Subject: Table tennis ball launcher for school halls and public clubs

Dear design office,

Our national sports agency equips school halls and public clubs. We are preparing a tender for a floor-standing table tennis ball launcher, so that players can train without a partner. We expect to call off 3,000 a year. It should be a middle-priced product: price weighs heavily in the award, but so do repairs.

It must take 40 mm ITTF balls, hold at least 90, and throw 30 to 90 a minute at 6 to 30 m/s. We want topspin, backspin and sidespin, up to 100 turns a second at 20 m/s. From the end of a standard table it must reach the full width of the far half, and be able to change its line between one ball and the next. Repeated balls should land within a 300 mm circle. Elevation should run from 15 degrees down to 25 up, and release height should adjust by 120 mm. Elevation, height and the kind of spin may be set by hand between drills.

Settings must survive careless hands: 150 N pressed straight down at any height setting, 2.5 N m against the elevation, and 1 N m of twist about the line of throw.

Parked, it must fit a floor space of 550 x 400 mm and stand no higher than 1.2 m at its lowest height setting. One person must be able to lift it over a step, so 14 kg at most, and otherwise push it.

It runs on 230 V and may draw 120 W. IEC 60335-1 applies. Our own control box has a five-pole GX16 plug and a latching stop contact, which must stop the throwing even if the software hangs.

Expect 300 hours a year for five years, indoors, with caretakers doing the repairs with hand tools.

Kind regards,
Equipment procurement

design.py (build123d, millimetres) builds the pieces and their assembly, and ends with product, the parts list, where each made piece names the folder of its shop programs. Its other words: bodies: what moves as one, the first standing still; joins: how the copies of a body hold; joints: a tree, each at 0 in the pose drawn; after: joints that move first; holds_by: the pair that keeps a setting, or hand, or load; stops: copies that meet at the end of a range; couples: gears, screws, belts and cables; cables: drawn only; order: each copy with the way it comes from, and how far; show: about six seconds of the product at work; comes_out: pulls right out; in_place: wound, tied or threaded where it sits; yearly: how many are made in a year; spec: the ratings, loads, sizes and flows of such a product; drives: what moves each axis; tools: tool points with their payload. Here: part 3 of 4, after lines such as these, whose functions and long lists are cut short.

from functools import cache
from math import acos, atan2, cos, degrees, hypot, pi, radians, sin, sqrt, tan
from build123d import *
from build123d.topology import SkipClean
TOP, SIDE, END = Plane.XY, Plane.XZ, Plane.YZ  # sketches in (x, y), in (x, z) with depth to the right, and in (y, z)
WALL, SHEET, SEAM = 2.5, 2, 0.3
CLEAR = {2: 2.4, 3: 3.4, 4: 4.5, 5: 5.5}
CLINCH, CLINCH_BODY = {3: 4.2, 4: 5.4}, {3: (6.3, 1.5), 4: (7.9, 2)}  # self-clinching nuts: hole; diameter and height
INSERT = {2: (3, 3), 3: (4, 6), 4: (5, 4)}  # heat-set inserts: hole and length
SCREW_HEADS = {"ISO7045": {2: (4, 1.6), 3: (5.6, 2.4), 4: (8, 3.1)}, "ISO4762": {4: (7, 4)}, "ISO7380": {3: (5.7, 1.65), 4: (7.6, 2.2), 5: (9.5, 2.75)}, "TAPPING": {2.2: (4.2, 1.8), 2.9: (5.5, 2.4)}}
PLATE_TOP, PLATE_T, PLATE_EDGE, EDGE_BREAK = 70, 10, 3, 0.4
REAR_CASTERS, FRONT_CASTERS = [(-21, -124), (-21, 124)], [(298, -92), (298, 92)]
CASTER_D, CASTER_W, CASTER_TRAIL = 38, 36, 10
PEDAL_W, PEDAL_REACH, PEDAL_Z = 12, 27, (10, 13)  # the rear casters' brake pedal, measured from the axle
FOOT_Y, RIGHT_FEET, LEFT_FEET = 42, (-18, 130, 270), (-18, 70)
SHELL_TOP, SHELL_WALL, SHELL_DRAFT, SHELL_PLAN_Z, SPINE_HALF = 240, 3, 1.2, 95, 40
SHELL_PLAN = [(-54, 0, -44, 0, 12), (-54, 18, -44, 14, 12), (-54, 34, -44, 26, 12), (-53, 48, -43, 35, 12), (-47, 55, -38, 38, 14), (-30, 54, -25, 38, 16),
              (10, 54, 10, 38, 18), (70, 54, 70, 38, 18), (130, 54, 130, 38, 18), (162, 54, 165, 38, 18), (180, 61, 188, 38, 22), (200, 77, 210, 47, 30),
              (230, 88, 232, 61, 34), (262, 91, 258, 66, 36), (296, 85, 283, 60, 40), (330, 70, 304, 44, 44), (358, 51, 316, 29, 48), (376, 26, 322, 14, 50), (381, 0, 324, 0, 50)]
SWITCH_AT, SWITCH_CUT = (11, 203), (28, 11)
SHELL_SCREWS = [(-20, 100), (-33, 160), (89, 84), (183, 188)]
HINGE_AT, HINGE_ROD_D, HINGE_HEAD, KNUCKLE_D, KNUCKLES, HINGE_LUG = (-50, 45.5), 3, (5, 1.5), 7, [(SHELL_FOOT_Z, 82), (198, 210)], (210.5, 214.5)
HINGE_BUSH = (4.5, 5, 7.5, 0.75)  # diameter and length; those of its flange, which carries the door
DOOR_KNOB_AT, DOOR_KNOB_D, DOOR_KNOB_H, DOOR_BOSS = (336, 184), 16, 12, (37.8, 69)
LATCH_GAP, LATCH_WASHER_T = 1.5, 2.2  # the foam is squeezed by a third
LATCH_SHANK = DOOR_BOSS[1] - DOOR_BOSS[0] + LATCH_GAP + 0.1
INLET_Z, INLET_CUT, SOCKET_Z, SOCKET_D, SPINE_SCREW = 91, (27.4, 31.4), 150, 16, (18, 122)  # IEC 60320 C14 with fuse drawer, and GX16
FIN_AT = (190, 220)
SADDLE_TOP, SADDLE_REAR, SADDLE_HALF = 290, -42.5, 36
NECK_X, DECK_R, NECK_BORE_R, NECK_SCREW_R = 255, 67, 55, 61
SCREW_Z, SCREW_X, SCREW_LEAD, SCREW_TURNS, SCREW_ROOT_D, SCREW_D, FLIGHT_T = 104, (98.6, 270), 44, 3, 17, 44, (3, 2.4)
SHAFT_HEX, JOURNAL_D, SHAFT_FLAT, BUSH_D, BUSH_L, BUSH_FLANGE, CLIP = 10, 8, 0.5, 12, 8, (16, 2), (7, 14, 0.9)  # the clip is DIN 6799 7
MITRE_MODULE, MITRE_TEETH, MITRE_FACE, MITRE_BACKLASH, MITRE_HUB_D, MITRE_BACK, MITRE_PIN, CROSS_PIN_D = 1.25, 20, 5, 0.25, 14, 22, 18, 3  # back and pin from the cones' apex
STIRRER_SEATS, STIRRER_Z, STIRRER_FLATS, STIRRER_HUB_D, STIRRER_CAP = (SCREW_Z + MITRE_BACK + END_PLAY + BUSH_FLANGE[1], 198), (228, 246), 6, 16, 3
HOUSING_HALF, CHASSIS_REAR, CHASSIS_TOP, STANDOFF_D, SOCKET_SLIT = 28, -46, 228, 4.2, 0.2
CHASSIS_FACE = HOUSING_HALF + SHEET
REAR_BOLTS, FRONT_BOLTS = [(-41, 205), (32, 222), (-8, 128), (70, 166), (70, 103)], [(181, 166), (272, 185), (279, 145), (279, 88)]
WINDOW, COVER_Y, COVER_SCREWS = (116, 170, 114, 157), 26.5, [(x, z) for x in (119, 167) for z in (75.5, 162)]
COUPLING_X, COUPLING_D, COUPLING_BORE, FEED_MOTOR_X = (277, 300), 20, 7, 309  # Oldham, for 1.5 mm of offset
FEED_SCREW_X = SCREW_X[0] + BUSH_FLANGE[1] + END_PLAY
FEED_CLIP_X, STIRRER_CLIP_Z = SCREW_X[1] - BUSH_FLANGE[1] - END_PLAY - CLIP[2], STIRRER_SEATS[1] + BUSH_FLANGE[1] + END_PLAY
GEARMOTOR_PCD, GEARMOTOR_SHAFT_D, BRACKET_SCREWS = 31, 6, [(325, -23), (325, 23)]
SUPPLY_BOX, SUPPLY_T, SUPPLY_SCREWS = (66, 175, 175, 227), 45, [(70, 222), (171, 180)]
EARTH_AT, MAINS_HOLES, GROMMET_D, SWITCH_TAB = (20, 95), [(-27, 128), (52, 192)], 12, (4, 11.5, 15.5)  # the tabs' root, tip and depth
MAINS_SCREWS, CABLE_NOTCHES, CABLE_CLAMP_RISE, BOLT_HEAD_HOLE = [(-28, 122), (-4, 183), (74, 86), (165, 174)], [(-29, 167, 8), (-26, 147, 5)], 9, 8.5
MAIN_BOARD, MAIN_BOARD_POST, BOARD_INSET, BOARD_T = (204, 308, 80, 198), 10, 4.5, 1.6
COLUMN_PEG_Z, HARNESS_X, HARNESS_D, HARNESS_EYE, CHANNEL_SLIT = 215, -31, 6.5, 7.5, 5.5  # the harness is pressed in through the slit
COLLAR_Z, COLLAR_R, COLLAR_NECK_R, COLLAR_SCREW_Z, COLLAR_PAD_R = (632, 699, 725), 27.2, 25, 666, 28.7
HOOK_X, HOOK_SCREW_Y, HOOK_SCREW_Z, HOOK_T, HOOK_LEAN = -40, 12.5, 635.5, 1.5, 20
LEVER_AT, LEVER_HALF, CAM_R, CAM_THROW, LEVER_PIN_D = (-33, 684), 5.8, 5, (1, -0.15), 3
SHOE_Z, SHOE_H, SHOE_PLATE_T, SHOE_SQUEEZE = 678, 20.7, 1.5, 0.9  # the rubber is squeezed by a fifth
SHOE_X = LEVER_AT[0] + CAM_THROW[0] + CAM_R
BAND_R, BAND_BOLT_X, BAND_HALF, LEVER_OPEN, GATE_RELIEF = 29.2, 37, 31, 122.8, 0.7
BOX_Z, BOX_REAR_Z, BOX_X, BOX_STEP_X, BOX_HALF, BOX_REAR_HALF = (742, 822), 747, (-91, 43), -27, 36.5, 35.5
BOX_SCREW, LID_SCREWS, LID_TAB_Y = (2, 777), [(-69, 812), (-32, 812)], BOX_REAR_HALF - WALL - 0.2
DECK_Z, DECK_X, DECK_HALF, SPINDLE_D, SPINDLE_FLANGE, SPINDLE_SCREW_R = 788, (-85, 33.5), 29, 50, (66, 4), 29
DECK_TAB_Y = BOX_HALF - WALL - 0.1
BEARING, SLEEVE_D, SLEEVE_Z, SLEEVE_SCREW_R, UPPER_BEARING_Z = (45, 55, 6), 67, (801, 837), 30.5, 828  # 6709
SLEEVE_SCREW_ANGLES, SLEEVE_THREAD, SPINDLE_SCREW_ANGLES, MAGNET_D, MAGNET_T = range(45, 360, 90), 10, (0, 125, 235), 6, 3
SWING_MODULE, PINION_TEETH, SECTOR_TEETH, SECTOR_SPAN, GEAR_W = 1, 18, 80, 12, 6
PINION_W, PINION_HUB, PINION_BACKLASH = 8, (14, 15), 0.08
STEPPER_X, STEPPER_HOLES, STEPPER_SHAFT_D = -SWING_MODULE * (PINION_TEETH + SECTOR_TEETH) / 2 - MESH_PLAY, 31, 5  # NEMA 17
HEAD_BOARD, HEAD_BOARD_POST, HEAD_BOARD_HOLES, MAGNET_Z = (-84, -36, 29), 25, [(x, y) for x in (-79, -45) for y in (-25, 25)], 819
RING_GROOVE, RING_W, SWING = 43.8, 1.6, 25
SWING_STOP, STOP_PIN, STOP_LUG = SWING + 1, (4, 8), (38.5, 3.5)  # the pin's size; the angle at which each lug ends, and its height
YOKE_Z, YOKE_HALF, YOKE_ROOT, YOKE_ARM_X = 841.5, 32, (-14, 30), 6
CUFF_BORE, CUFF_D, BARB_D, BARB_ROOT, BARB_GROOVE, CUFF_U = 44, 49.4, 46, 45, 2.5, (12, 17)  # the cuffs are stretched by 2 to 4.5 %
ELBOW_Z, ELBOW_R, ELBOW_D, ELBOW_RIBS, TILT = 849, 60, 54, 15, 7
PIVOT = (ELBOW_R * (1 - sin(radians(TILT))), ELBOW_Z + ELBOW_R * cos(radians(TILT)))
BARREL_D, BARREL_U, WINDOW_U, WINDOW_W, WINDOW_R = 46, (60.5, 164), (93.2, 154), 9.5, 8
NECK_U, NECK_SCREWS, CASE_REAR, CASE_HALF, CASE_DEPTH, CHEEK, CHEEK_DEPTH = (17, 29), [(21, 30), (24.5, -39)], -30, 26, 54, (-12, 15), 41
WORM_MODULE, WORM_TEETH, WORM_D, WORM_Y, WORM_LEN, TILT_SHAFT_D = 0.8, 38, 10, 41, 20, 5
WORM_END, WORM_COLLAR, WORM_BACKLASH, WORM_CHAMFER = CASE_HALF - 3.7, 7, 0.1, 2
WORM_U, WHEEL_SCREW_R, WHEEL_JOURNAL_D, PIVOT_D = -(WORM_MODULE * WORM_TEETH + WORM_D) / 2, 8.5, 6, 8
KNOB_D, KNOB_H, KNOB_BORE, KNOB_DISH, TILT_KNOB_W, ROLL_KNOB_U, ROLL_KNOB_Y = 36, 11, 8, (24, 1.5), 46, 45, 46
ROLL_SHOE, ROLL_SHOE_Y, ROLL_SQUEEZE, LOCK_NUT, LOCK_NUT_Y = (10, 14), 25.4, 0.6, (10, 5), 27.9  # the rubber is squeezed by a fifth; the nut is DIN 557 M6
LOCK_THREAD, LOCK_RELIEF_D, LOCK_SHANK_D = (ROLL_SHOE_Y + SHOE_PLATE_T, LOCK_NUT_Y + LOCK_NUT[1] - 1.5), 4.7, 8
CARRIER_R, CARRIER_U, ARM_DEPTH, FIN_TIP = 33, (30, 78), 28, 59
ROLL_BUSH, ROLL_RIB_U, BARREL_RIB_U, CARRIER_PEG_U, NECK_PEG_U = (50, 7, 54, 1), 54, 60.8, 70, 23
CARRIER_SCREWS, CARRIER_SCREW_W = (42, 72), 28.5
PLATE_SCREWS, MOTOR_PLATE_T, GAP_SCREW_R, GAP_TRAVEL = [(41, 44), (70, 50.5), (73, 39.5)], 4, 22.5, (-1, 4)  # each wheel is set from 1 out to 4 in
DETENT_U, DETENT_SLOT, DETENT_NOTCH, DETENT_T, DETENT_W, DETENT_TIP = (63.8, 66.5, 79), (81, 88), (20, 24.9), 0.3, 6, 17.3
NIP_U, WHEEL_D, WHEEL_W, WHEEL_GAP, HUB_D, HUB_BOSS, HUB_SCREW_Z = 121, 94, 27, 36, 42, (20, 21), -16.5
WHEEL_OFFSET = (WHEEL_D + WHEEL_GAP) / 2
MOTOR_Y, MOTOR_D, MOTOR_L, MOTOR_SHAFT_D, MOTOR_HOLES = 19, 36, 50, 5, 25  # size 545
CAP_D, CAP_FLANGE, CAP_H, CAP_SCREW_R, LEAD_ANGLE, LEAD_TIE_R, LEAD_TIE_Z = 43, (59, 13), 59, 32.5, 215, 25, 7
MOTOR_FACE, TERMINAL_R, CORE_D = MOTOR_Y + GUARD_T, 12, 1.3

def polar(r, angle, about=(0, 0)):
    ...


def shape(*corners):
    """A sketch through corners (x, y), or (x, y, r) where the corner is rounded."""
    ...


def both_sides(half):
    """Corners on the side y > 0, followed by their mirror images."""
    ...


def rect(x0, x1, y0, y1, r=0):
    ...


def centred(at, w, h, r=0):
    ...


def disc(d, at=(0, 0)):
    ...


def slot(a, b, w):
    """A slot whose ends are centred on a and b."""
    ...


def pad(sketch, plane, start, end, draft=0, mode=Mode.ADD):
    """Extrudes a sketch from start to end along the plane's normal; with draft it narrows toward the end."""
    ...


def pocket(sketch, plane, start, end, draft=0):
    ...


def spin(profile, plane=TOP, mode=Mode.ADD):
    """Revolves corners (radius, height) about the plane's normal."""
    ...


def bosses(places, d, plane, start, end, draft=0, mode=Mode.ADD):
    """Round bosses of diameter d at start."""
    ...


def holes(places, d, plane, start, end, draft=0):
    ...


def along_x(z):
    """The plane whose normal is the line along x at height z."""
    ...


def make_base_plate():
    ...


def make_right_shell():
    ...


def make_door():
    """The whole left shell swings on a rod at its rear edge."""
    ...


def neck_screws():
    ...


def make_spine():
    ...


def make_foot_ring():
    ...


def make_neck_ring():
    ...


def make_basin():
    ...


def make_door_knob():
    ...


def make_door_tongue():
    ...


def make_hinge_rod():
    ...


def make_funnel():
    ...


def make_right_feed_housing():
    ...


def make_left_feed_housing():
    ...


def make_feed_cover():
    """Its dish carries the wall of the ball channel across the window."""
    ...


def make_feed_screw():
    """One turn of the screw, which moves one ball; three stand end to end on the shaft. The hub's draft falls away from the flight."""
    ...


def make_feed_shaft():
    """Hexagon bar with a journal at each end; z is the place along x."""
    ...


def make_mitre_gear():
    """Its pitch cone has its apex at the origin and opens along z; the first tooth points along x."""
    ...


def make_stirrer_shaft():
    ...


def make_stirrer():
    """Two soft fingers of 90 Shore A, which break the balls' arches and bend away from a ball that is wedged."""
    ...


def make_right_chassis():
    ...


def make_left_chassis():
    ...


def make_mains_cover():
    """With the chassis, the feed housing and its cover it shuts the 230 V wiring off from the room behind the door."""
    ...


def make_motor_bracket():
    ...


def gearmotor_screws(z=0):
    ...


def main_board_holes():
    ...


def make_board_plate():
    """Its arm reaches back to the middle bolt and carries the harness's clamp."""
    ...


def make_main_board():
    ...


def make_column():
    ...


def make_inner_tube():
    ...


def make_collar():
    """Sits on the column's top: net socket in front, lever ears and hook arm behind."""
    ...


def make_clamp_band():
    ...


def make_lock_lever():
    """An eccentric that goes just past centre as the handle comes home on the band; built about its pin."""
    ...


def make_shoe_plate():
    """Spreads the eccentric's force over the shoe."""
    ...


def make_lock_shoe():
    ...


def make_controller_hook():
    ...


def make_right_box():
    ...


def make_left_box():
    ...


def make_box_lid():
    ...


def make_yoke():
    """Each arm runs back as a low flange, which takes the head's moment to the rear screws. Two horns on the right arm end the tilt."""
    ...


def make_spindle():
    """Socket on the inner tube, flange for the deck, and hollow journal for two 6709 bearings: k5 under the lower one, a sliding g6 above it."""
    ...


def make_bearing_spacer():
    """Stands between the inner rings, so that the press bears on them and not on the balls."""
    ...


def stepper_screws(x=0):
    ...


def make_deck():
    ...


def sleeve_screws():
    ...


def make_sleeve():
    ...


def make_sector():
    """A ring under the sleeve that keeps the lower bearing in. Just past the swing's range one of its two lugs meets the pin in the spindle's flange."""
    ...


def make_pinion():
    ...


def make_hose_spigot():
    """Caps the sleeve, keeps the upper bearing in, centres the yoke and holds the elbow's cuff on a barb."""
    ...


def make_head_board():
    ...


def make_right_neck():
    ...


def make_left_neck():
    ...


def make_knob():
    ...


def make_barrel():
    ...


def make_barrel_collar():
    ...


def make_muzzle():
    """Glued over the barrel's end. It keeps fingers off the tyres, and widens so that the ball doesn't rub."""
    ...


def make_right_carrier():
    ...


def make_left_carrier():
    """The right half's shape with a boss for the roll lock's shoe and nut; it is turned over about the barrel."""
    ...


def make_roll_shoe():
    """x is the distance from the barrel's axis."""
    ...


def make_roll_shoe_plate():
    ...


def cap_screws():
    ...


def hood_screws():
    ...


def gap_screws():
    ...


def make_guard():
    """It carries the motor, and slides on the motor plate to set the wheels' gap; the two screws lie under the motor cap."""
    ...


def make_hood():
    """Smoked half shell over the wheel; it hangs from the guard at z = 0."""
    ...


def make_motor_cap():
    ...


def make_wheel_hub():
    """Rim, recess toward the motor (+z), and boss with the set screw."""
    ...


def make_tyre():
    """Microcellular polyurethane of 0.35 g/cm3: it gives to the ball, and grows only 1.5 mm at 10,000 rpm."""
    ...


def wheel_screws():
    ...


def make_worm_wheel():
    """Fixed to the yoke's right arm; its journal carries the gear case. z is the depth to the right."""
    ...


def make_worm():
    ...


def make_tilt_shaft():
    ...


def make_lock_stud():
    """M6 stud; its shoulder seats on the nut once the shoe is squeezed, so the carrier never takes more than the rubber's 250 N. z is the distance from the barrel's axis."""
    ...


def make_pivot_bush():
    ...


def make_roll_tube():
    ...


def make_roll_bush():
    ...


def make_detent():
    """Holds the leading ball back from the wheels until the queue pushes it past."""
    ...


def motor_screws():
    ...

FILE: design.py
def make_motor_plate():
    """Built about the wheel's axis. It stays fast to the carrier, with the screws' heads clear of the tyre."""
    tongue = [(36.5, 39.5, 3), (36.5, 48.5, 3), (44, 51.5, 6), (72, 55.2), (100, 57), (NIP_U, 40), (108, 39, 20), (84, 35.3, 20), (66, 34.6, 20)]
    on_head = Pos(-NIP_U, -WHEEL_OFFSET)
    with BuildPart() as plate:
        pad(disc(2 * GAP_SCREW_R + 12) + on_head * shape(*tongue), TOP, -MOTOR_PLATE_T, 0)
        pocket(slot((0, MOTOR_HOLES / 2 - GAP_TRAVEL[0]), (0, -MOTOR_HOLES / 2 - GAP_TRAVEL[1]), 9), TOP, -MOTOR_PLATE_T, 0)  # for the shaft and the motor's screws
        holes([(u - NIP_U, w - WHEEL_OFFSET) for u, w in PLATE_SCREWS], CLEAR[3], TOP, -MOTOR_PLATE_T, 0)
        holes(gap_screws(), 4, TOP, -MOTOR_PLATE_T, 0)
    return plate.part


# ---------------------------------------------------------------- Bought parts

def make_elbow_hose():
    """Corrugated hose with a short cuff at each end. Its ribs run on past the tilt axis, so that it bends no tighter than R43 at either end of the tilt."""
    arc, cuff, grip = ELBOW_R * radians(90 - TILT), CUFF_D / 2, CUFF_BORE / 2
    def ring(along, r):
        turned = min(max(along, 0), arc)
        way = Vector(sin(turned / ELBOW_R), 0, cos(turned / ELBOW_R))
        return Wire.make_circle(r, Plane(Vector(ELBOW_R * (1 - way.Z), 0, ELBOW_Z + ELBOW_R * way.X) + way * (along - turned), (0, 1, 0), way))
    low, length, high = YOKE_Z + SHEET + 0.1 - ELBOW_Z, arc + CUFF_U[0], arc + CUFF_U[1]
    ribs = [ring(length * (k + f) / ELBOW_RIBS, r) for k in range(ELBOW_RIBS) for f, r in ((0.12, 23), (0.4, ELBOW_D / 2), (0.6, ELBOW_D / 2), (0.88, 23))]
    with BuildPart() as hose:
        add(Solid.make_loft([ring(low, cuff), ring(0.3, cuff), *ribs[1:-1], ring(length - 0.3, cuff), ring(high, cuff)], ruled=True))
        bore = [ring(length * k / ELBOW_RIBS, 21.6) for k in range(1, ELBOW_RIBS)]
        add(Solid.make_loft([ring(low - 1, grip), ring(0, grip), *bore, ring(length, grip), ring(high + 1, grip)], ruled=True), mode=Mode.SUBTRACT)
    return hose.part


def make_caster_stem():
    """M8 stem; z = 0 is the underside of the plate."""
    with BuildPart() as stem:
        bosses([(0, 0)], 8, TOP, 0, PLATE_T - 1)
        pad(hexagon(13), TOP, 0, -5)
        spin([(0, -5), (5, -5), (5, -13), (8, -13), (8, -16), (4, -16), (4, -30), (0, -30)])
    return stem.part


def make_caster_fork(braked=False):
    axle, half = (CASTER_TRAIL, CASTER_D / 2 + PLATE_T - PLATE_TOP), CASTER_W / 2
    with BuildPart() as fork:
        pad(disc(CASTER_D + 6, axle) & rect(-40, 40, axle[1] - 6, 0), END, -half, half)
        fillet(fork.edges().filter_by(GeomType.CIRCLE), 2)
        if braked:
            pad(rect(axle[0], axle[0] + PEDAL_REACH, *(axle[1] + z for z in PEDAL_Z), 1), END, -PEDAL_W / 2, PEDAL_W / 2)
        holes([axle], CASTER_D + 2, END, -half, half)
        pad(disc(CASTER_D + 3, axle) & rect(-40, 40, axle[1] - 6, 0), END, -5, 5)
        bosses([(0, 0)], 17, TOP, -16, -21)
        holes([(0, 0)], 8.1, TOP, -16, -30.1)
        holes([axle], 6.1, END, -half, half)
    return fork.part


def make_caster_wheels():
    half = CASTER_W / 2
    with BuildPart() as wheels:
        spin([(0, -half), (CASTER_D / 2, -half, 3), (CASTER_D / 2, -5.5, 1), (3, -5.5), (3, 5.5), (CASTER_D / 2, 5.5, 1), (CASTER_D / 2, half, 3), (0, half)], END)
    return wheels.part


def tube_part(bore, outside, z0, z1):
    with BuildPart() as ring:
        spin([(bore / 2, z0), (outside / 2, z0), (outside / 2, z1), (bore / 2, z1)])
    return ring.part


def pin(d, length):
    with BuildPart() as part:
        bosses([(0, 0)], d, TOP, 0, length)
    return part.part


def hexagon(flats):
    return shape(*(polar(flats / sqrt(3), a) for a in range(0, 360, 60)))


@cache
def screw(standard, d, length):
    """A standard screw; z = 0 is the face under its head."""
    head_d, head_h = SCREW_HEADS[standard][d]
    wall, crown, key = {"ISO7380": (0.15, 0.27, 0.6), "ISO4762": (0.9, 0.45, 0.75)}.get(standard, (0.45, 0.27, 0))
    point = (0.8 * d, 0.3) if standard == "TAPPING" else (0.12 * d, 0.38 * d)
    with BuildPart() as part:
        spin([(0, -length), (point[1], -length), (d / 2, point[0] - length), (d / 2, 0), (head_d / 2, 0), (head_d / 2, head_h * wall), (head_d * crown, head_h), (0, head_h)])
        if key:
            pocket(hexagon(key * d), TOP, head_h / 3, head_h)
        else:
            pocket(centred((0, 0), 0.9 * d, 0.2 * d) + centred((0, 0), 0.2 * d, 0.9 * d), TOP, head_h / 2, head_h)
    return part.part


@cache
def set_screw(length):
    with BuildPart() as part:
        spin([(0, -length), (1.15, -length), (1.5, 0.35 - length), (1.5, 0), (0, 0)])
        pocket(hexagon(1.5), TOP, -1.5, 0)
    return part.part


def make_dowel():
    r, length = STOP_PIN[0] / 2, STOP_PIN[1]
    with BuildPart() as dowel:
        spin([(0, 0), (r - 0.4, 0), (r, 0.4), (r, length - 0.4), (r - 0.4, length), (0, length)])
    return dowel.part


def make_square_nut():
    with BuildPart() as nut:  # DIN 557 M6
        pad(centred((0, 0), LOCK_NUT[0], LOCK_NUT[0]) - disc(6), TOP, 0, LOCK_NUT[1])
    return nut.part


def make_locking_nut():
    with BuildPart() as nut:  # ISO 7040 M5
        pad(hexagon(8) - disc(5), TOP, 0, 4.7)
        spin([(2.5, 4.7), (3.75, 4.7), (3.2, 6.2), (2.5, 6.2)])
    return nut.part


@cache
def press_nut(d):
    """A self-clinching nut; z = 0 is the sheet's face."""
    body, height = CLINCH_BODY[d]
    with BuildPart() as nut:
        spin([(d / 2, -0.9), (CLINCH[d] / 2, -0.9), (CLINCH[d] / 2, 0), (body / 2, 0), (body / 2, height), (d / 2, height)])
    return nut.part


@cache
def threaded_insert(d):
    return tube_part(d, INSERT[d][0], -INSERT[d][1], 0)


def cable_tie(d):
    """As drawn tight round a cable of diameter d, and cut off."""
    with BuildPart() as tie:
        pad(disc(d + 2) + rect(d / 2, d / 2 + 3.4, -2, 2) - disc(d), TOP, -1.25, 1.25)
    return tie.part


def make_feed_bush():
    with BuildPart() as bush:
        spin([(JOURNAL_D / 2, 0), (BUSH_FLANGE[0] / 2, 0), (BUSH_FLANGE[0] / 2, BUSH_FLANGE[1]), (BUSH_D / 2, BUSH_FLANGE[1]), (BUSH_D / 2, BUSH_L), (JOURNAL_D / 2, BUSH_L)])
    return bush.part


def make_hinge_bush():
    """z = 0 is the face under its flange."""
    (d, length, flange_d, flange_t), bore = HINGE_BUSH, HINGE_ROD_D / 2 + 0.03
    with BuildPart() as bush:
        spin([(bore, flange_t), (flange_d / 2, flange_t), (flange_d / 2, 0), (d / 2, 0), (d / 2, flange_t + 0.3 - length), (d / 2 - 0.3, flange_t - length), (bore, flange_t - length)])
    return bush.part


def make_e_clip():
    with BuildPart() as clip:
        pad(disc(CLIP[1]) - disc(CLIP[0]) - rect(0, CLIP[1], -3.05, 3.05), TOP, 0, CLIP[2])
    return clip.part


def coupling_screws():
    return COUPLING_BORE / 2, COUPLING_X[1] - COUPLING_X[0] - COUPLING_BORE / 2


def make_coupling():
    """Two hubs and the slotted disc between them."""
    length = COUPLING_X[1] - COUPLING_X[0]
    with BuildPart() as coupling:
        bosses([(0, 0)], COUPLING_D, TOP, 0, length)
        add(tube_part(COUPLING_D - 1, COUPLING_D, COUPLING_BORE + 0.5, length - COUPLING_BORE - 0.5), mode=Mode.SUBTRACT)
        holes([(0, 0)], JOURNAL_D, TOP, 0, COUPLING_BORE + 0.5)
        holes([(0, 0)], GEARMOTOR_SHAFT_D, TOP, length, length - COUPLING_BORE - 0.5)
        holes([(0, z) for z in coupling_screws()], 3, END, 0, -COUPLING_D)
    return coupling.part


def make_cable_clamp():
    """A loop round the harness; z = 0 is the face that its foot is screwed to."""
    centre = (CABLE_CLAMP_RISE, HARNESS_D / 2 + 1)
    with BuildPart() as clamp:
        pad(disc(HARNESS_D + 2, centre) + rect(-4, CABLE_CLAMP_RISE, 0, 2) - disc(HARNESS_D, centre), END, -4.5, 4.5)
        holes([(0, 0)], CLEAR[3], TOP, 0, 2)
    return clamp.part


def make_gearmotor():
    """37 mm gearbox, motor and Hall encoder; z = 0 is the mounting face."""
    with BuildPart() as case:
        spin([(3.05, -3), (6, -3), (6, 0), (18.5, 0), (18.5, 23), (16.5, 23), (16.5, 50), (15, 50), (15, 59), (0, 59), (0, 12), (3.05, 12)])
        holes(gearmotor_screws(), 3, TOP, 0, 6)
    return case.part


def flatted_shaft(d, start, end, flat):
    """A motor shaft with a flat of this length on its -x side."""
    with BuildPart() as shaft:
        bosses([(0, 0)], d - 0.02, TOP, start, end)
        pocket(rect(-d, 0.5 - d / 2, -d, d), TOP, end, end + flat * (1 if start > end else -1))
    return shaft.part


def make_stepper():
    with BuildPart() as case:
        pad(centred((0, 0), 42.3, 42.3, 4), TOP, 0, -34)
        bosses([(0, 0)], 22, TOP, 0, 2)
        holes([(0, 0)], 5.1, TOP, 2, -30)
        holes(stepper_screws(), 3, TOP, 0, -5.5)
    return case.part


def make_wheel_motor():
    r = MOTOR_D / 2
    with BuildPart() as case:
        spin([(0, MOTOR_L + 4), (6, MOTOR_L + 4), (6, MOTOR_L), (r, MOTOR_L, 1.5), (r, 0, 1), (6.5, 0), (6.5, -2), (0, -2)])
        holes([(0, 0)], MOTOR_SHAFT_D + 0.1, TOP, -2, MOTOR_L)
        holes(motor_screws(), 3, TOP, 0, 4)
        for way in (-1, 1):  # terminals
            pad(Rot(Z=LEAD_ANGLE) * centred((0, way * TERMINAL_R), 0.6, 2.8), TOP, MOTOR_L, MOTOR_L + 4)
    return case.part


def make_supply():
    x0, x1, z0, z1 = SUPPLY_BOX
    with BuildPart() as supply:
        pad(rect(*SUPPLY_BOX, 2), SIDE, HOUSING_HALF, HOUSING_HALF - 6)
        pad(rect(x0 + 11, x1 - 11, z0, z1, 2), SIDE, HOUSING_HALF, HOUSING_HALF - SUPPLY_T)
        pad(rect(x0 + 1, x1 - 1, z0 + 14, z1 - 14), SIDE, HOUSING_HALF, HOUSING_HALF - 20)  # covered terminals
        holes(SUPPLY_SCREWS, 3.5, SIDE, HOUSING_HALF, HOUSING_HALF - 6)
    return supply.part


def make_switch():
    """z = 0 is the panel's face."""
    with BuildPart() as switch:
        pad(centred((0, 0), SWITCH_CUT[0] + 3, SWITCH_CUT[1] + 3, 1), TOP, 0, 1.5)
        pad(centred((0, 0), SWITCH_CUT[0] - 0.2, SWITCH_CUT[1] - 0.2), TOP, 0, -13)
        for way in (-1, 1):
            pad(shape((way * 13, -8), (way * 13.9, -8), (way * 14.5, -3.4), (way * 13, -3.4)), SIDE, -3, 3)  # catches
            root, tip, deep = SWITCH_TAB
            pad(shape(*((way * x, z) for x, z in ((root, -13), (root, -deep - 0.4), (tip, -deep - 0.4), (tip, 0.4 - deep), (root + 0.8, 0.4 - deep), (root + 0.8, -13)))), SIDE, -2.4, 2.4)
        pocket(centred((0, 0), 21.4, 8.4), TOP, 1.5, -3)
    return switch.part


def make_receptacle():
    """As it sits on the switch's angled tab."""
    root, tip, deep = SWITCH_TAB
    with BuildPart() as receptacle:
        pad(centred((0, -deep), 7, 4, 1), END, root + 1.2, root + 20)
        pocket(centred((0, -deep), 4.8, 0.74), END, root, tip + 0.5)  # its springs grip the 4.8 x 0.8 tab
    return receptacle.part


def make_rocker():
    with BuildPart() as rocker:
        pad(shape((-10.6, -3), (10.6, -3), (10.6, 2), (0, 2.4), (-10.6, 4.5)), SIDE, -4.1, 4.1)
    return rocker.part


def make_inlet():
    (w, h), mouth = INLET_CUT, 5
    with BuildPart() as inlet:
        pad(centred((0, 0), w + 3, h + 3, 2), TOP, 0, 2)
        pad(centred((0, 0), w - 0.4, h - 0.6), TOP, 0, -19)
        for way in (-1, 1):
            pad(shape(*((way * (w / 2 + x), z) for x, z in ((-1, -9), (-0.2, -9), (0.5, -3.6), (-1, -3.6)))), SIDE, -4, 4)  # catches
        pocket(shape(*((y, mouth + x) for x, y in both_sides([(-8, 12), (3, 12), (8, 7)]))), TOP, 2, -15)
        pad(centred((0, -9.5), 23, 9, 1), TOP, 2, 2.6)  # fuse drawer
        for at in ((-7, mouth - 2), (7, mouth - 2), (0, mouth + 2)):
            pad(centred(at, 2, 4), TOP, -15, -2)
            pad(centred(at, 0.8, 4.8), TOP, -19, -25)
    return inlet.part


def make_controller_socket():
    with BuildPart() as socket:
        spin([(0, -3), (6.5, -3), (6.5, 5), (8, 5), (8, 2), (9.5, 2), (9.5, 0), (SOCKET_D / 2, 0), (SOCKET_D / 2, -10), (6, -10), (6, -13), (0, -13)])
        bosses([polar(3.5, a) for a in range(0, 360, 72)], 1.2, TOP, -3, 3)
    return socket.part


def make_socket_nut():
    with BuildPart() as nut:
        pad(hexagon(19) - disc(SOCKET_D), TOP, 0, 3)
    return nut.part


def make_grommet():
    r = GROMMET_D / 2
    with BuildPart() as grommet:
        spin([(4, -1.5), (r + 1.5, -1.5), (r + 1.5, 0), (r, 0), (r, SHEET), (r + 1.5, SHEET), (r + 1.5, SHEET + 1.5), (4, SHEET + 1.5)])
    return grommet.part


def make_snap_ring():
    with BuildPart() as ring:
        pad(disc(RING_GROOVE + 4.6) - disc(RING_GROOVE) - rect(0, 30, -1.5, 1.5), TOP, 0, 1.5)
    return ring.part


# ---------------------------------------------------------------- Assembly

UP, DOWN, LEFT, RIGHT, FORE, AFT = (0, 0, 1), (0, 0, -1), (0, 1, 0), (0, -1, 0), (1, 0, 0), (-1, 0, 0)
HEAD = Location((PIVOT[0], 0, PIVOT[1]), (0, -TILT, 0))
WHEELS = [HEAD * Rot(X=a) * Pos(NIP_U, 0, WHEEL_OFFSET) * SIDE.location for a in (0, 180)]  # z points along each motor
BAND_Z = (COLLAR_Z[1] + COLLAR_Z[2]) / 2
MAIN_BOARD_Y, HEAD_BOARD_Z = HOUSING_HALF + MAIN_BOARD_POST, DECK_Z + HEAD_BOARD_POST
PINION = Pos(STEPPER_X, 0, SLEEVE_Z[0] - GEAR_W - 1)
WORM = HEAD * Pos(WORM_U, -WORM_Y)
LOCK = HEAD * Pos(X=ROLL_KNOB_U) * Rot(X=-90)
LATCH = Pos(DOOR_KNOB_AT[0], DOOR_BOSS[1] + LATCH_GAP, DOOR_KNOB_AT[1]) * Rot(X=-90)
FEED_AXIS, STIRRER_AXIS = along_x(SCREW_Z).location, Pos(X=NECK_X) * Rot(Z=180 / MITRE_TEETH)
MITRES = [FEED_AXIS * Pos(Z=NECK_X) * Rot(X=180), STIRRER_AXIS * Pos(Z=SCREW_Z)]
HARNESS_CLAMP = Plane((MAINS_SCREWS[3][0], CHASSIS_FACE + SHEET, MAINS_SCREWS[3][1]), AFT, LEFT).location
HARNESS_TIE, LEAD_TIE = ((-37.5, 26.3, 754.5), (-0.35, 0.05, 1)), Rot(Z=LEAD_ANGLE) * Pos(LEAD_TIE_R, 0, MOTOR_FACE + LEAD_TIE_Z) * Rot(Y=90) * Rot(Z=90)


def facing(way, *at):
    """A place at a point, with z turned this way."""
    return Plane(at, z_dir=way).location


def drafted(face, z):
    """Where an upright face of the base, given in its plan, lies at height z."""
    return face - face / abs(face) * (z - SHELL_PLAN_Z) * tan(radians(SHELL_DRAFT))


if __name__ == "__main__":
    guard, hood, cap, hub, tyre, knob, motor_plate, wheel_motor = make_guard(), make_hood(), make_motor_cap(), make_wheel_hub(), make_tyre(), make_knob(), make_motor_plate(), make_wheel_motor()
    stem, fork, caster_wheels, feed_bush, roll_bush, grommet = make_caster_stem(), make_caster_fork(), make_caster_wheels(), make_feed_bush(), make_roll_bush(), make_grommet()
    feed_screw, mitre_gear, e_clip, receptacle, cuff_tie = make_feed_screw(), make_mitre_gear(), make_e_clip(), make_receptacle(), cable_tie(CUFF_D - 0.8)
    braked_fork = make_caster_fork(braked=True)
    wheel_shaft = flatted_shaft(MOTOR_SHAFT_D, MOTOR_L, 1 - MOTOR_FACE - HUB_BOSS[1], 10)
    inner_ring, outer_ring = tube_part(BEARING[0], 49.6, 0, BEARING[2]), tube_part(49.8, BEARING[1], 0, BEARING[2])
    short_post, long_post = tube_part(3, STANDOFF_D, 0, MAIN_BOARD_POST), tube_part(3, STANDOFF_D, 0, HEAD_BOARD_POST)
    rear_wall, side_wall = SHELL_PLAN[0][0], -SHELL_PLAN[6][1]
    switch = Pos(SWITCH_AT[0], drafted(side_wall, SWITCH_AT[1] - 7), SWITCH_AT[1]) * SIDE.location
    earth = facing(LEFT, EARTH_AT[0], -HOUSING_HALF, EARTH_AT[1])
    assembly = Compound(children=[
        Pos(Z=PLATE_TOP) * make_base_plate(),  # Base plate
        *[Pos(x, y, PLATE_TOP - PLATE_T) * stem for x, y in REAR_CASTERS],  # Braked caster stem
        *[Pos(x, y, PLATE_TOP - PLATE_T) * Rot(Z=180 * (y > 0)) * braked_fork for x, y in REAR_CASTERS],  # Braked caster fork
        *[Pos(x, y - CASTER_TRAIL * y / abs(y), CASTER_D / 2) * caster_wheels for x, y in REAR_CASTERS],  # Braked caster wheels
        *[Pos(x, y, PLATE_TOP - PLATE_T) * stem for x, y in FRONT_CASTERS],  # Caster stem
        *[Pos(x, y, PLATE_TOP - PLATE_T) * Rot(Z=180 * (y > 0)) * fork for x, y in FRONT_CASTERS],  # Caster fork
        *[Pos(x, y - CASTER_TRAIL * y / abs(y), CASTER_D / 2) * caster_wheels for x, y in FRONT_CASTERS],  # Caster wheels
        Pos() * make_right_chassis(),  # Right chassis
        Pos() * make_left_chassis(),  # Left chassis
        *[facing(RIGHT, x, -CHASSIS_FACE, z) * press_nut(4) for x, z in REAR_BOLTS + FRONT_BOLTS + [EARTH_AT]],  # Chassis nut
        *[facing(RIGHT, x, -CHASSIS_FACE, z) * press_nut(3) for x, z in SUPPLY_SCREWS],  # Supply nut
        facing(LEFT, FIN_AT[0], -HOUSING_HALF, FIN_AT[1]) * press_nut(3),  # Fin nut
        *[facing(FORE, CHASSIS_REAR - SHEET, way * SPINE_SCREW[0], SPINE_SCREW[1]) * press_nut(4) for way in (-1, 1)],  # Spine nut
        *[Pos(x, y, PLATE_TOP + SHEET) * screw("ISO7045", 4, 10) for x, y in (*((x, -FOOT_Y) for x in RIGHT_FEET), *((x, FOOT_Y) for x in LEFT_FEET), *BRACKET_SCREWS)],  # Foot screw
        *[facing(RIGHT, x, -HOUSING_HALF, z) * grommet for x, z in MAINS_HOLES],  # Grommet
        earth * tube_part(4.3, 8, 0, 0.5),  # Earth lock washer
        earth * tube_part(4.3, 9, 0.5, 1.3),  # Earth ring terminal
        earth * Pos(Z=1.3) * screw("ISO7045", 4, 6),  # Earth screw
        Pos() * make_supply(),  # Power supply
        *[facing(LEFT, x, 6 - HOUSING_HALF, z) * screw("ISO7045", 3, 10) for x, z in SUPPLY_SCREWS],  # Supply screw
        Pos() * make_right_feed_housing(),  # Right feed housing
        Pos() * make_left_feed_housing(),  # Left feed housing
        *[facing(LEFT, x, CHASSIS_FACE, z) * screw("ISO4762", 4, 65) for x, z in REAR_BOLTS + FRONT_BOLTS],  # Housing bolt
        Pos() * make_feed_cover(),  # Feed cover
        *[facing(LEFT, x, COVER_Y + WALL, z) * screw("TAPPING", 2.9, 9.5) for x, z in COVER_SCREWS],  # Cover screw
        FEED_AXIS * make_feed_shaft(),  # Feed shaft
        *[FEED_AXIS * Pos(Z=FEED_SCREW_X + k * SCREW_LEAD) * feed_screw for k in range(SCREW_TURNS)],  # Feed screw
        *[facing(way, x - way[0] * BUSH_FLANGE[1], 0, SCREW_Z) * feed_bush for x, way in zip(SCREW_X, (AFT, FORE))],  # Feed bush
        FEED_AXIS * Pos(Z=COUPLING_X[0]) * make_coupling(),  # Coupling
        *[facing(RIGHT, COUPLING_X[0] + x, SHAFT_FLAT - d / 2 - 6, SCREW_Z) * set_screw(6) for x, d in zip(coupling_screws(), (JOURNAL_D, GEARMOTOR_SHAFT_D))],  # Coupling set screw
        STIRRER_AXIS * make_stirrer_shaft(),  # Stirrer shaft
        *[facing(way, NECK_X, 0, z - way[2] * BUSH_FLANGE[1]) * feed_bush for z, way in zip(STIRRER_SEATS, (UP, DOWN))],  # Stirrer bush
        *[place * mitre_gear for place in MITRES],  # Mitre gear
        *[place * Pos(Z=MITRE_PIN) * END.location * tube_part(1.8, CROSS_PIN_D, -7, 7) for place in MITRES],  # Cross pin
        *[place * e_clip for place in (FEED_AXIS * Pos(Z=FEED_CLIP_X), Pos(NECK_X, 0, STIRRER_CLIP_Z))],  # Shaft clip
        STIRRER_AXIS * make_stirrer(),  # Stirrer
        Pos(NECK_X, 0, STIRRER_Z[1] + STIRRER_CAP) * screw("ISO7380", 3, 8),  # Stirrer screw
        Pos() * make_motor_bracket(),  # Motor bracket
        FEED_AXIS * Pos(Z=FEED_MOTOR_X) * make_gearmotor(),  # Feed gearmotor
        FEED_AXIS * Pos(Z=FEED_MOTOR_X) * flatted_shaft(GEARMOTOR_SHAFT_D, 12, -16, 11),  # Feed gearmotor shaft
        *[facing(AFT, FEED_MOTOR_X - SHEET, y, z) * screw("ISO7380", 3, 6) for y, z in gearmotor_screws(SCREW_Z)],  # Gearmotor screw
        Pos() * make_board_plate(),  # Board plate
        *[facing(LEFT, x, HOUSING_HALF, z) * short_post for x, z in main_board_holes()],  # Main board standoff
        Plane(((MAIN_BOARD[0] + MAIN_BOARD[1]) / 2, MAIN_BOARD_Y, (MAIN_BOARD[2] + MAIN_BOARD[3]) / 2), AFT, LEFT).location * make_main_board(),  # Main board
        *[facing(LEFT, x, MAIN_BOARD_Y + BOARD_T, z) * screw("ISO7045", 3, 6) for x, z in main_board_holes()],  # Main board screw
        *[facing(RIGHT, x, HOUSING_HALF, z) * press_nut(3) for x, z in MAINS_SCREWS],  # Mains cover nut
        Pos() * make_mains_cover(),  # Mains cover
        HARNESS_CLAMP * make_cable_clamp(),  # Harness clamp
        *[facing(LEFT, x, CHASSIS_FACE + SHEET, z) * screw("ISO7045", 3, 6) for x, z in MAINS_SCREWS[:3]],  # Mains cover screw
        facing(LEFT, MAINS_SCREWS[3][0], CHASSIS_FACE + SHEET + 2, MAINS_SCREWS[3][1]) * screw("ISO7045", 3, 8),  # Harness clamp screw
        Pos() * make_spine(),  # Spine
        *[facing(AFT, drafted(rear_wall, SPINE_SCREW[1] - 4), way * SPINE_SCREW[0], SPINE_SCREW[1]) * screw("ISO7380", 4, 8) for way in (-1, 1)],  # Spine screw
        facing(RIGHT, FIN_AT[0], -CHASSIS_FACE - 2.9, FIN_AT[1]) * screw("ISO7045", 3, 8),  # Fin screw
        Plane((drafted(rear_wall, INLET_Z - INLET_CUT[1] / 2 - 1.5), 0, INLET_Z), RIGHT, AFT).location * make_inlet(),  # Mains inlet
        facing(AFT, drafted(rear_wall, SOCKET_Z - 9.5), 0, SOCKET_Z) * make_controller_socket(),  # Controller socket
        END.offset(drafted(rear_wall, SOCKET_Z + 9.5) + SHELL_WALL).location * Pos(Y=SOCKET_Z) * make_socket_nut(),  # Socket nut
        Pos(X=NECK_X) * make_funnel(),  # Funnel
        Pos(X=NECK_X) * make_neck_ring(),  # Neck ring
        *[Pos(x, y, SHELL_TOP + WALL) * screw("TAPPING", 2.9, 13) for x, y in neck_screws()],  # Neck ring screw
        Pos(X=NECK_X) * make_basin(),  # Basin
        Pos(Z=SADDLE_TOP) * make_foot_ring(),  # Foot ring
        Pos() * make_right_shell(),  # Right shell
        *[facing(LEFT, x, -HOUSING_HALF, z) * screw("TAPPING", 2.9, 13) for x, z in SHELL_SCREWS],  # Shell screw
        switch * make_switch(),  # Mains switch
        switch * make_rocker(),  # Mains switch rocker
        *[switch * Rot(Z=a) * receptacle for a in (180, 0)],  # Switch receptacle
        Pos() * make_door(),  # Door
        Pos(*HINGE_AT, PLATE_TOP) * make_hinge_bush(),  # Hinge bush
        Pos(*HINGE_AT, HINGE_LUG[1]) * make_hinge_rod(),  # Hinge rod
        Pos(*HINGE_AT, PLATE_TOP - PLATE_T) * tube_part(HINGE_ROD_D - 0.1, 9.7, -1.3, 0),  # Hinge rod retainer
        LATCH * make_door_knob(),  # Door knob
        LATCH * tube_part(8.4, 14, -LATCH_WASHER_T, 0),  # Friction washer
        LATCH * Pos(Z=-LATCH_SHANK - SHEET) * make_door_tongue(),  # Door tongue
        facing(RIGHT, DOOR_KNOB_AT[0], DOOR_BOSS[0] - 0.1 - SHEET, DOOR_KNOB_AT[1]) * screw("ISO7045", 4, 8),  # Tongue screw
        Pos() * make_column(),  # Column
        Pos() * make_collar(),  # Collar
        *[facing(way, way[0] * COLLAR_PAD_R, way[1] * COLLAR_PAD_R, COLLAR_SCREW_Z) * threaded_insert(4) for way in (RIGHT, LEFT, FORE)],  # Collar insert
        *[facing(way, way[0] * COLLAR_PAD_R, way[1] * COLLAR_PAD_R, COLLAR_SCREW_Z) * screw("ISO7380", 4, 6) for way in (RIGHT, FORE)],  # Collar screw
        facing(LEFT, 0, COLLAR_PAD_R, COLLAR_SCREW_Z) * screw("ISO7380", 4, 8),  # Key screw
        Pos(HOOK_X, 0, HOOK_SCREW_Z) * make_controller_hook(),  # Controller hook
        *[facing(AFT, HOOK_X - HOOK_T, way * HOOK_SCREW_Y, HOOK_SCREW_Z) * screw("TAPPING", 2.9, 9.5) for way in (-1, 1)],  # Hook screw
        Pos(Z=SHOE_Z) * make_lock_shoe(),  # Lock shoe
        Pos(SHOE_X, 0, SHOE_Z) * END.location * make_shoe_plate(),  # Shoe plate
        Pos(LEVER_AT[0], 0, LEVER_AT[1]) * make_lock_lever(),  # Lock lever
        facing(LEFT, LEVER_AT[0], -9, LEVER_AT[1]) * tube_part(2, LEVER_PIN_D, 0, 18),  # Lever pin
        Pos() * make_clamp_band(),  # Clamp band
        facing(RIGHT, BAND_BOLT_X, -BAND_HALF, BAND_Z) * screw("ISO7380", 5, 45),  # Band bolt

        facing(LEFT, BAND_BOLT_X, 4.7, BAND_Z) * make_locking_nut(),  # Band nut
        Pos() * make_inner_tube(),  # Inner tube
        Pos() * make_spindle(),  # Spindle
        Pos(-SPINDLE_SCREW_R, 0, DECK_Z + SHEET - 0.5) * make_dowel(),  # Swing stop pin
        Pos() * make_deck(),  # Deck
        *[facing(way, BOX_SCREW[0], way[1] * (SHEET - DECK_TAB_Y), BOX_SCREW[1]) * press_nut(3) for way in (LEFT, RIGHT)],  # Deck nut
        *[facing(DOWN, *polar(SPINDLE_SCREW_R, a), DECK_Z) * screw("ISO7045", 3, 6) for a in SPINDLE_SCREW_ANGLES],  # Deck screw
        Pos(STEPPER_X, 0, DECK_Z) * make_stepper(),  # Swing stepper
        PINION * flatted_shaft(STEPPER_SHAFT_D, -36, 16, 15),  # Swing stepper shaft
        *[Pos(x, y, DECK_Z + SHEET) * screw("ISO7045", 3, 6) for x, y in stepper_screws(STEPPER_X)],  # Stepper screw
        PINION * make_pinion(),  # Pinion
        PINION * facing(AFT, -6, 0, (PINION_W + PINION_HUB[1]) / 2) * set_screw(4),  # Pinion set screw
        *[Pos(Z=z) * inner_ring for z in (SLEEVE_Z[0], UPPER_BEARING_Z)],  # Swing bearing inner ring
        *[Pos(Z=z) * outer_ring for z in (SLEEVE_Z[0], UPPER_BEARING_Z)],  # Swing bearing outer ring
        Pos(Z=SLEEVE_Z[0] + BEARING[2]) * make_bearing_spacer(),  # Bearing spacer
        Pos(Z=UPPER_BEARING_Z + BEARING[2]) * make_snap_ring(),  # Snap ring
        Pos() * make_sleeve(),  # Sleeve
        facing(AFT, MAGNET_T - SLEEVE_D / 2, 0, MAGNET_Z) * pin(MAGNET_D, MAGNET_T),  # Home magnet
        Pos() * make_sector(),  # Sector
        *[facing(DOWN, x, y, SLEEVE_Z[0] - 3) * screw("ISO7045", 3, 8) for x, y in sleeve_screws()],  # Sector screw
        *[Pos(x, y, DECK_Z) * long_post for x, y in HEAD_BOARD_HOLES],  # Head board standoff
        Pos(Z=HEAD_BOARD_Z) * make_head_board(),  # Head board
        *[Pos(x, y, HEAD_BOARD_Z + BOARD_T) * screw("ISO7045", 3, 6) for x, y in HEAD_BOARD_HOLES],  # Head board screw
        Pos() * make_right_box(),  # Right box half
        Pos() * make_left_box(),  # Left box half
        Plane(HARNESS_TIE[0], (HARNESS_TIE[1][2], 0, -HARNESS_TIE[1][0]), HARNESS_TIE[1]).location * cable_tie(HARNESS_D),  # Harness tie
        *[facing(way, BOX_SCREW[0], way[1] * (BOX_HALF + 1), BOX_SCREW[1]) * screw("ISO7045", 3, 8) for way in (RIGHT, LEFT)],  # Box screw
        Pos() * make_box_lid(),  # Box lid
        *[facing(way, x, way[1] * LID_TAB_Y, z) * threaded_insert(2) for way in (RIGHT, LEFT) for x, z in LID_SCREWS],  # Lid insert
        *[facing(way, x, way[1] * BOX_REAR_HALF, z) * screw("ISO7045", 2, 6) for way in (RIGHT, LEFT) for x, z in LID_SCREWS],  # Lid screw
        Pos() * make_hose_spigot(),  # Hose spigot
        Pos() * make_yoke(),  # Yoke
        *[HEAD * facing(LEFT, u, -YOKE_HALF, w) * press_nut(3) for u, w in wheel_screws()],  # Worm wheel nut
        HEAD * facing(RIGHT, 0, YOKE_HALF, 0) * press_nut(4),  # Pivot nut
        *[Pos(x, y, YOKE_Z + SHEET) * screw("ISO7045", 3, 14) for x, y in sleeve_screws()],  # Yoke screw
        Pos() * make_elbow_hose(),  # Elbow hose
        *[place * cuff_tie for place in (Pos(Z=YOKE_Z + SHEET + BARB_GROOVE / 2 + 0.1) * Rot(Z=180), HEAD * Pos(X=CUFF_U[1] - BARB_GROOVE / 2) * END.location * Rot(Z=90))],  # Cuff tie
        HEAD * SIDE.location * make_worm_wheel(),  # Worm wheel
        *[HEAD * facing(RIGHT, u, -WORM_Y - GEAR_W / 2, w) * screw("ISO7045", 3, 14) for u, w in wheel_screws()],  # Worm wheel screw
        HEAD * facing(LEFT, 0, YOKE_HALF + SHEET, 0) * make_pivot_bush(),  # Pivot bush
        HEAD * facing(LEFT, 0, CHEEK_DEPTH, 0) * screw("ISO7380", 4, 12),  # Pivot screw
        HEAD * make_right_neck(),  # Right neck
        HEAD * make_left_neck(),  # Left neck
        *[HEAD * facing(RIGHT, u, -4.5, w) * screw("TAPPING", 2.9, 13) for u, w in NECK_SCREWS],  # Neck screw
        WORM * make_worm(),  # Worm
        WORM * facing(LEFT, 0, TILT_SHAFT_D / 2 + 3, WORM_END - WORM_COLLAR / 2) * set_screw(3),  # Worm set screw
        WORM * make_tilt_shaft(),  # Tilt shaft
        *[place * knob for place in (WORM * Pos(Z=TILT_KNOB_W), LOCK * Pos(Z=ROLL_KNOB_Y))],  # Knob
        LOCK * make_lock_stud(),  # Lock stud
        LOCK * Pos(Z=LOCK_NUT_Y) * make_square_nut(),  # Lock nut
        LOCK * Pos(Z=ROLL_SHOE_Y) * make_roll_shoe_plate(),  # Roll shoe plate
        HEAD * Pos(X=ROLL_KNOB_U) * END.location * make_roll_shoe(),  # Roll shoe
        HEAD * END.location * Rot(Z=90) * make_roll_tube(),  # Roll tube
        *[HEAD * facing(way, u - way[0] * ROLL_BUSH[3], 0, 0) * roll_bush for u, way in ((CARRIER_U[0], FORE), (ROLL_RIB_U + WALL + 0.1, AFT))],  # Roll bush
        HEAD * make_right_carrier(),  # Right carrier
        HEAD * Rot(X=180) * make_left_carrier(),  # Left carrier
        *[HEAD * Rot(X=a) * facing(RIGHT, u, -3, -CARRIER_SCREW_W) * screw("TAPPING", 2.9, 13) for a in (0, 180) for u in CARRIER_SCREWS],  # Carrier screw
        HEAD * make_barrel(),  # Barrel
        HEAD * END.location * make_barrel_collar(),  # Barrel collar
        HEAD * END.location * make_muzzle(),  # Muzzle
        HEAD * make_detent(),  # Ball detent
        HEAD * Pos(DETENT_U[1], 0, BARREL_D / 2 + DETENT_T) * tube_part(2.2, 4.5, 0, 0.3),  # Detent lock washer
        HEAD * Pos(DETENT_U[1], 0, BARREL_D / 2 + DETENT_T + 0.3) * screw("ISO7045", 2, 2.5),  # Detent screw
        *[place * Pos(Z=MOTOR_Y) * motor_plate for place in WHEELS],  # Motor plate
        *[place * facing(DOWN, u - NIP_U, w - WHEEL_OFFSET, MOTOR_Y) * threaded_insert(3) for place in WHEELS for u, w in PLATE_SCREWS],  # Plate insert
        *[place * facing(DOWN, u - NIP_U, w - WHEEL_OFFSET, MOTOR_Y - MOTOR_PLATE_T) * screw("ISO7045", 3, 10) for place in WHEELS for u, w in PLATE_SCREWS],  # Plate screw
        *[place * facing(DOWN, x, y, MOTOR_Y) * press_nut(3) for place in WHEELS for x, y in cap_screws()],  # Cap nut
        *[place * Pos(Z=MOTOR_FACE) * wheel_motor for place in WHEELS],  # Wheel motor
        *[place * Pos(Z=MOTOR_FACE) * Rot(Z=180) * wheel_shaft for place in WHEELS],  # Wheel motor shaft
        *[place * facing(DOWN, x, y, MOTOR_Y) * screw("ISO7380", 3, 5) for place in WHEELS for x, y in motor_screws()],  # Motor screw
        *[place * Pos(x, y, MOTOR_FACE) * screw("ISO7045", 4, 6) for place in WHEELS for x, y in gap_screws()],  # Gap screw
        *[place * Pos(Z=MOTOR_Y) * guard for place in WHEELS],  # Wheel guard
        *[place * Pos(Z=MOTOR_FACE) * cap for place in WHEELS],  # Motor cap
        *[place * Pos(x, y, MOTOR_FACE + WALL) * screw("ISO7045", 3, 6) for place in WHEELS for x, y in cap_screws()],  # Cap screw
        *[place * LEAD_TIE * cable_tie(3) for place in WHEELS],  # Lead tie
        *[place * hub for place in WHEELS],  # Wheel hub
        *[place * tyre for place in WHEELS],  # Tyre
        *[place * facing(FORE, MOTOR_SHAFT_D / 2 + 7.5, 0, HUB_SCREW_Z) * set_screw(8) for place in WHEELS],  # Hub set screw
        *[place * Pos(Z=MOTOR_Y) * hood for place in WHEELS],  # Wheel hood
        *[place * Pos(x, y, MOTOR_FACE) * screw("TAPPING", 2.2, 6.5) for place in WHEELS for x, y in hood_screws()],  # Hood screw
    ])


# ---------------------------------------------------------------- Product

def numbered(name, first, last=None):
    return [f"{name}-{k}" for k in (range(first, last + 1) if last else range(1, first + 1))]


def ones(*names):
    return [f"{name}-1" for name in names]


def point(place, *at):
    return [round(v, 3) for v in (place * Pos(*at)).position]


def heading(place, *way):
    return [round(v, 5) for v in ((place * Pos(*way)).position - place.position).normalized()]


def made(folder, material, finish, **more):
    return {"folder": folder, "material": material, "finish": finish, **more}


def bought(name, finish=None, material=None, grams=None, **more):
    return {"bought": name, **({"finish": finish, "material": material, "grams": grams} if finish else {}), **more}


def tapped(places, z0, z1):
    return [{"male": False, "d": 3, "pitch": 0.5, "from": [*p, z0], "to": [*p, z1]} for p in places]


def put(copies, way=UP, travel=20, **more):
    return {"put": [copies] if isinstance(copies, str) else copies, "from": list(way), "travel": travel, **more}


def group(name, first, *steps):
    return {"group": name, "steps": [{"put": [first] if isinstance(first, str) else first}, *steps]}


def hinge(name, on, at, axis, moves=None, **more):
    return {"name": name, "type": "hinge", "on": on, "moves": moves or name, "at": list(at), "axis": list(axis), **more}


def cable(d, *through, finish="black rubber"):
    return {"d": d, "finish": finish, "through": [[body, list(at), list(way)] for body, at, way in through]}


def on_head(body, at, way, place=HEAD):
    return body, point(place, *at), heading(place, *way)


def lead_end(wheel):
    """In the motor cap the lead passes through a tie, which is too big for the cap's slot."""
    return [on_head("roll", (0, 0, z), DOWN, wheel * LEAD_TIE) for z in (0, -2)]


def lead_core(wheel, way):
    """From the tie each core runs up the cap's groove to its terminal on the motor's end bell."""
    place, r = wheel * Pos(Z=MOTOR_FACE) * Rot(Z=LEAD_ANGLE), MOTOR_D / 2 + 0.9
    run = [((LEAD_TIE_R - 2, 0.7, LEAD_TIE_Z), AFT), ((r, 1.3, LEAD_TIE_Z + 4.5), UP), ((r, 1.3, MOTOR_L - 2), UP), ((r - 4.5, 2.5, MOTOR_L + 2.3), (-1, 0.5, 0)), ((0.3, TERMINAL_R, MOTOR_L + 2), AFT)]
    return cable(CORE_D, *(on_head("roll", (x, way * y, z), (u, way * v, w), place) for (x, y, z), (u, v, w) in run))


def on_board(plug):
    return "base", (plug[0], MAIN_BOARD_Y + 8, plug[1]), RIGHT


ORANGE, BLACK, GREY, SILVER, BLACK_PAINT, ZINC = "#ff6a0d plastic", "#151515 plastic", "#4b4c4e plastic", "#c9c9ce paint", "#151515 paint", "zinc steel"
ABS, NYLON, ALUMINIUM, SHEET_STEEL, BAR_STEEL = "ABS", "PA6-GF30", "aluminium 6061-T6", "steel DC01", "stainless steel 303"
CASTER, GEARMOTOR = "twin-wheel swivel castor 38 mm, M8 stem", "DC gear motor 37 mm 24 V 0.6 A 100 rpm, Hall pulse output"
BRAKED_CASTER, CASTER_THREAD = "twin-wheel swivel castor 38 mm with wheel brake, M8 stem", [{"male": True, "d": 8, "pitch": 1.25, "from": [0, 0, 0], "to": [0, 0, PLATE_T - 1]}]
STEPPER, WHEEL_MOTOR, THIN_BEARING = "stepper motor NEMA 17 x 34, 0.8 A, 0.26 N m", "DC motor 545 24 V 25 W 10000 rpm, ball bearings, shaft 5 x 41", "thin-section ball bearing 6709-ZZ 45 x 55 x 6"
BUSH, TIE = "sintered bronze flanged bush 8 x 12 x 8", "cable tie 2.5 x 100"
ROCKER, SOCKET = "rocker switch 250 V 6 A, snap-in 28 x 11, angled 4.8 mm tabs", "panel socket GX16, 5 poles, with nut"
ALONG_BARREL, HEAD_UP = heading(HEAD, *FORE), heading(HEAD, *UP)
HEAD_BACK = heading(HEAD, *AFT)
DOOR_OPEN = {copy: [0, 200, 0] for copy in ones("Door", "Friction washer", "Door knob", "Door tongue", "Tongue screw")}
CARRIERS = ones("Right carrier", "Left carrier")
CASTER_PARTS = [[f"{kind} {part}-{k}" for part in ("stem", "fork", "wheels")] for kind in ("Braked caster", "Caster") for k in (1, 2)]
SIDES = [(1, "upper wheel", RIGHT, LEFT), (2, "lower wheel", LEFT, RIGHT)]  # number, body, the motor's side, the wheel's side

product = {
    "name": "Table tennis ball launcher",
    "yearly": 3000,
    "pieces": {
        "Base plate": made("base_plate", "mild steel S235", "#26262a paint"),
        "Right chassis": made("right_chassis", SHEET_STEEL, ZINC),
        "Left chassis": made("left_chassis", SHEET_STEEL, ZINC),
        "Motor bracket": made("motor_bracket", SHEET_STEEL, ZINC),
        "Board plate": made("board_plate", SHEET_STEEL, ZINC),
        "Right feed housing": made("right_feed_housing", "ABS V0", BLACK),
        "Left feed housing": made("left_feed_housing", "ABS V0", BLACK),
        "Feed cover": made("feed_cover", "PC", "clear"),
        "Feed screw": made("feed_screw", "acetal (POM)", "white plastic"),
        "Feed shaft": made("feed_shaft", BAR_STEEL, "stainless steel"),
        "Mitre gear": made("mitre_gear", "acetal (POM)", "white plastic"),
        "Stirrer shaft": made("stirrer_shaft", BAR_STEEL, "stainless steel"),
        "Stirrer": made("stirrer", "TPU", "black rubber"),
        "Mains cover": made("mains_cover", "ABS V0", BLACK),
        "Main board": made("main_board", "FR4", "green plastic"),
        "Spine": made("spine", "ABS V0", BLACK),
        "Right shell": made("right_shell", "ABS V0", ORANGE),
        "Door": made("door", "ABS V0", ORANGE),
        "Hinge rod": made("hinge_rod", "stainless steel 304", "stainless steel"),
        "Door knob": made("door_knob", ALUMINIUM, "aluminium"),
        "Door tongue": made("door_tongue", SHEET_STEEL, ZINC),
        "Funnel": made("funnel", ABS, BLACK),
        "Neck ring": made("neck_ring", ABS, SILVER),
        "Foot ring": made("foot_ring", ABS, SILVER),
        "Basin": made("basin", ABS, ORANGE),
        "Column": made("column", "aluminium 6063-T6", "aluminium"),
        "Inner tube": made("inner_tube", "aluminium 6063-T6", "aluminium"),
        "Collar": made("collar", NYLON, GREY),
        "Clamp band": made("clamp_band", NYLON, GREY),
        "Lock lever": made("lock_lever", NYLON, BLACK),
        "Lock shoe": made("lock_shoe", "rubber NBR", "black rubber"),
        "Shoe plate": made("shoe_plate", SHEET_STEEL, ZINC),
        "Controller hook": made("controller_hook", SHEET_STEEL, ZINC),
        "Spindle": made("spindle", ALUMINIUM, "#4b4c4e paint"),
        "Deck": made("deck", SHEET_STEEL, ZINC),
        "Pinion": made("pinion", "brass C360", "brass"),
        "Sleeve": made("sleeve", ALUMINIUM, "aluminium"),
        "Bearing spacer": made("bearing_spacer", ALUMINIUM, "aluminium"),
        "Sector": made("sector", "acetal (POM)", "white plastic"),
        "Head board": made("head_board", "FR4", "green plastic"),
        "Right box half": made("right_box", ABS, ORANGE),
        "Left box half": made("left_box", ABS, ORANGE),
        "Box lid": made("box_lid", ABS, ORANGE),
        "Hose spigot": made("hose_spigot", ALUMINIUM, BLACK_PAINT),
        "Yoke": made("yoke", "structural steel S355", BLACK_PAINT),
        "Worm wheel": made("worm_wheel", "brass C360", "brass"),
        "Worm": made("worm", BAR_STEEL, "stainless steel"),
        "Tilt shaft": made("tilt_shaft", BAR_STEEL, "stainless steel"),
        "Pivot bush": made("pivot_bush", "brass C360", "brass"),
        "Right neck": made("right_neck", NYLON, GREY),
        "Left neck": made("left_neck", NYLON, GREY),
        "Knob": made("knob", ALUMINIUM, "aluminium"),
        "Lock stud": made("lock_stud", "brass C360", "brass", threads=[{"male": True, "d": 6, "pitch": 1, "from": [0, 0, LOCK_THREAD[0]], "to": [0, 0, LOCK_THREAD[1]]}]),
        "Roll shoe": made("roll_shoe", "rubber NBR", "black rubber"),
        "Roll shoe plate": made("roll_shoe_plate", SHEET_STEEL, ZINC),
        "Roll tube": made("roll_tube", ALUMINIUM, "aluminium"),
        "Roll bush": made("roll_bush", "PTFE", "white plastic"),
        "Right carrier": made("right_carrier", ABS, ORANGE),
        "Left carrier": made("left_carrier", ABS, ORANGE),
        "Barrel": made("barrel", "aluminium 6063-T6", "aluminium"),
        "Barrel collar": made("barrel_collar", ABS, BLACK),
        "Muzzle": made("muzzle", ABS, BLACK),
        "Ball detent": made("detent", "stainless spring steel 301", "stainless steel", flexible=True),
        "Motor plate": made("motor_plate", "mild steel S235", BLACK_PAINT),
        "Wheel guard": made("guard", "aluminium 5052-H32", BLACK_PAINT),
        "Wheel hood": made("hood", "PC", "#47484c plastic"),
        "Motor cap": made("motor_cap", ABS, BLACK),
        "Wheel hub": made("wheel_hub", ALUMINIUM, "#55565a paint"),
        "Tyre": made("tyre", "foam", "#2e2e30 rubber"),
        "Braked caster stem": bought(BRAKED_CASTER, ZINC, "steel", 22, threads=CASTER_THREAD),
        "Braked caster fork": bought(BRAKED_CASTER, BLACK, "PA6", 17),
        "Braked caster wheels": bought(BRAKED_CASTER, BLACK, "PA6", 24),
        "Caster stem": bought(CASTER, ZINC, "steel", 22, threads=CASTER_THREAD),
        "Caster fork": bought(CASTER, BLACK, "PA6", 16),
        "Caster wheels": bought(CASTER, BLACK, "PA6", 24),
        "Feed gearmotor": bought(GEARMOTOR, ZINC, "steel", 200, threads=tapped(gearmotor_screws(), 0, 6)),
        "Feed gearmotor shaft": bought(GEARMOTOR, "steel", "steel", 6),
        "Swing stepper": bought(STEPPER, "blackened steel", "steel", 215, threads=tapped(stepper_screws(), 0, -5.5)),
        "Swing stepper shaft": bought(STEPPER, "steel", "steel", 8),
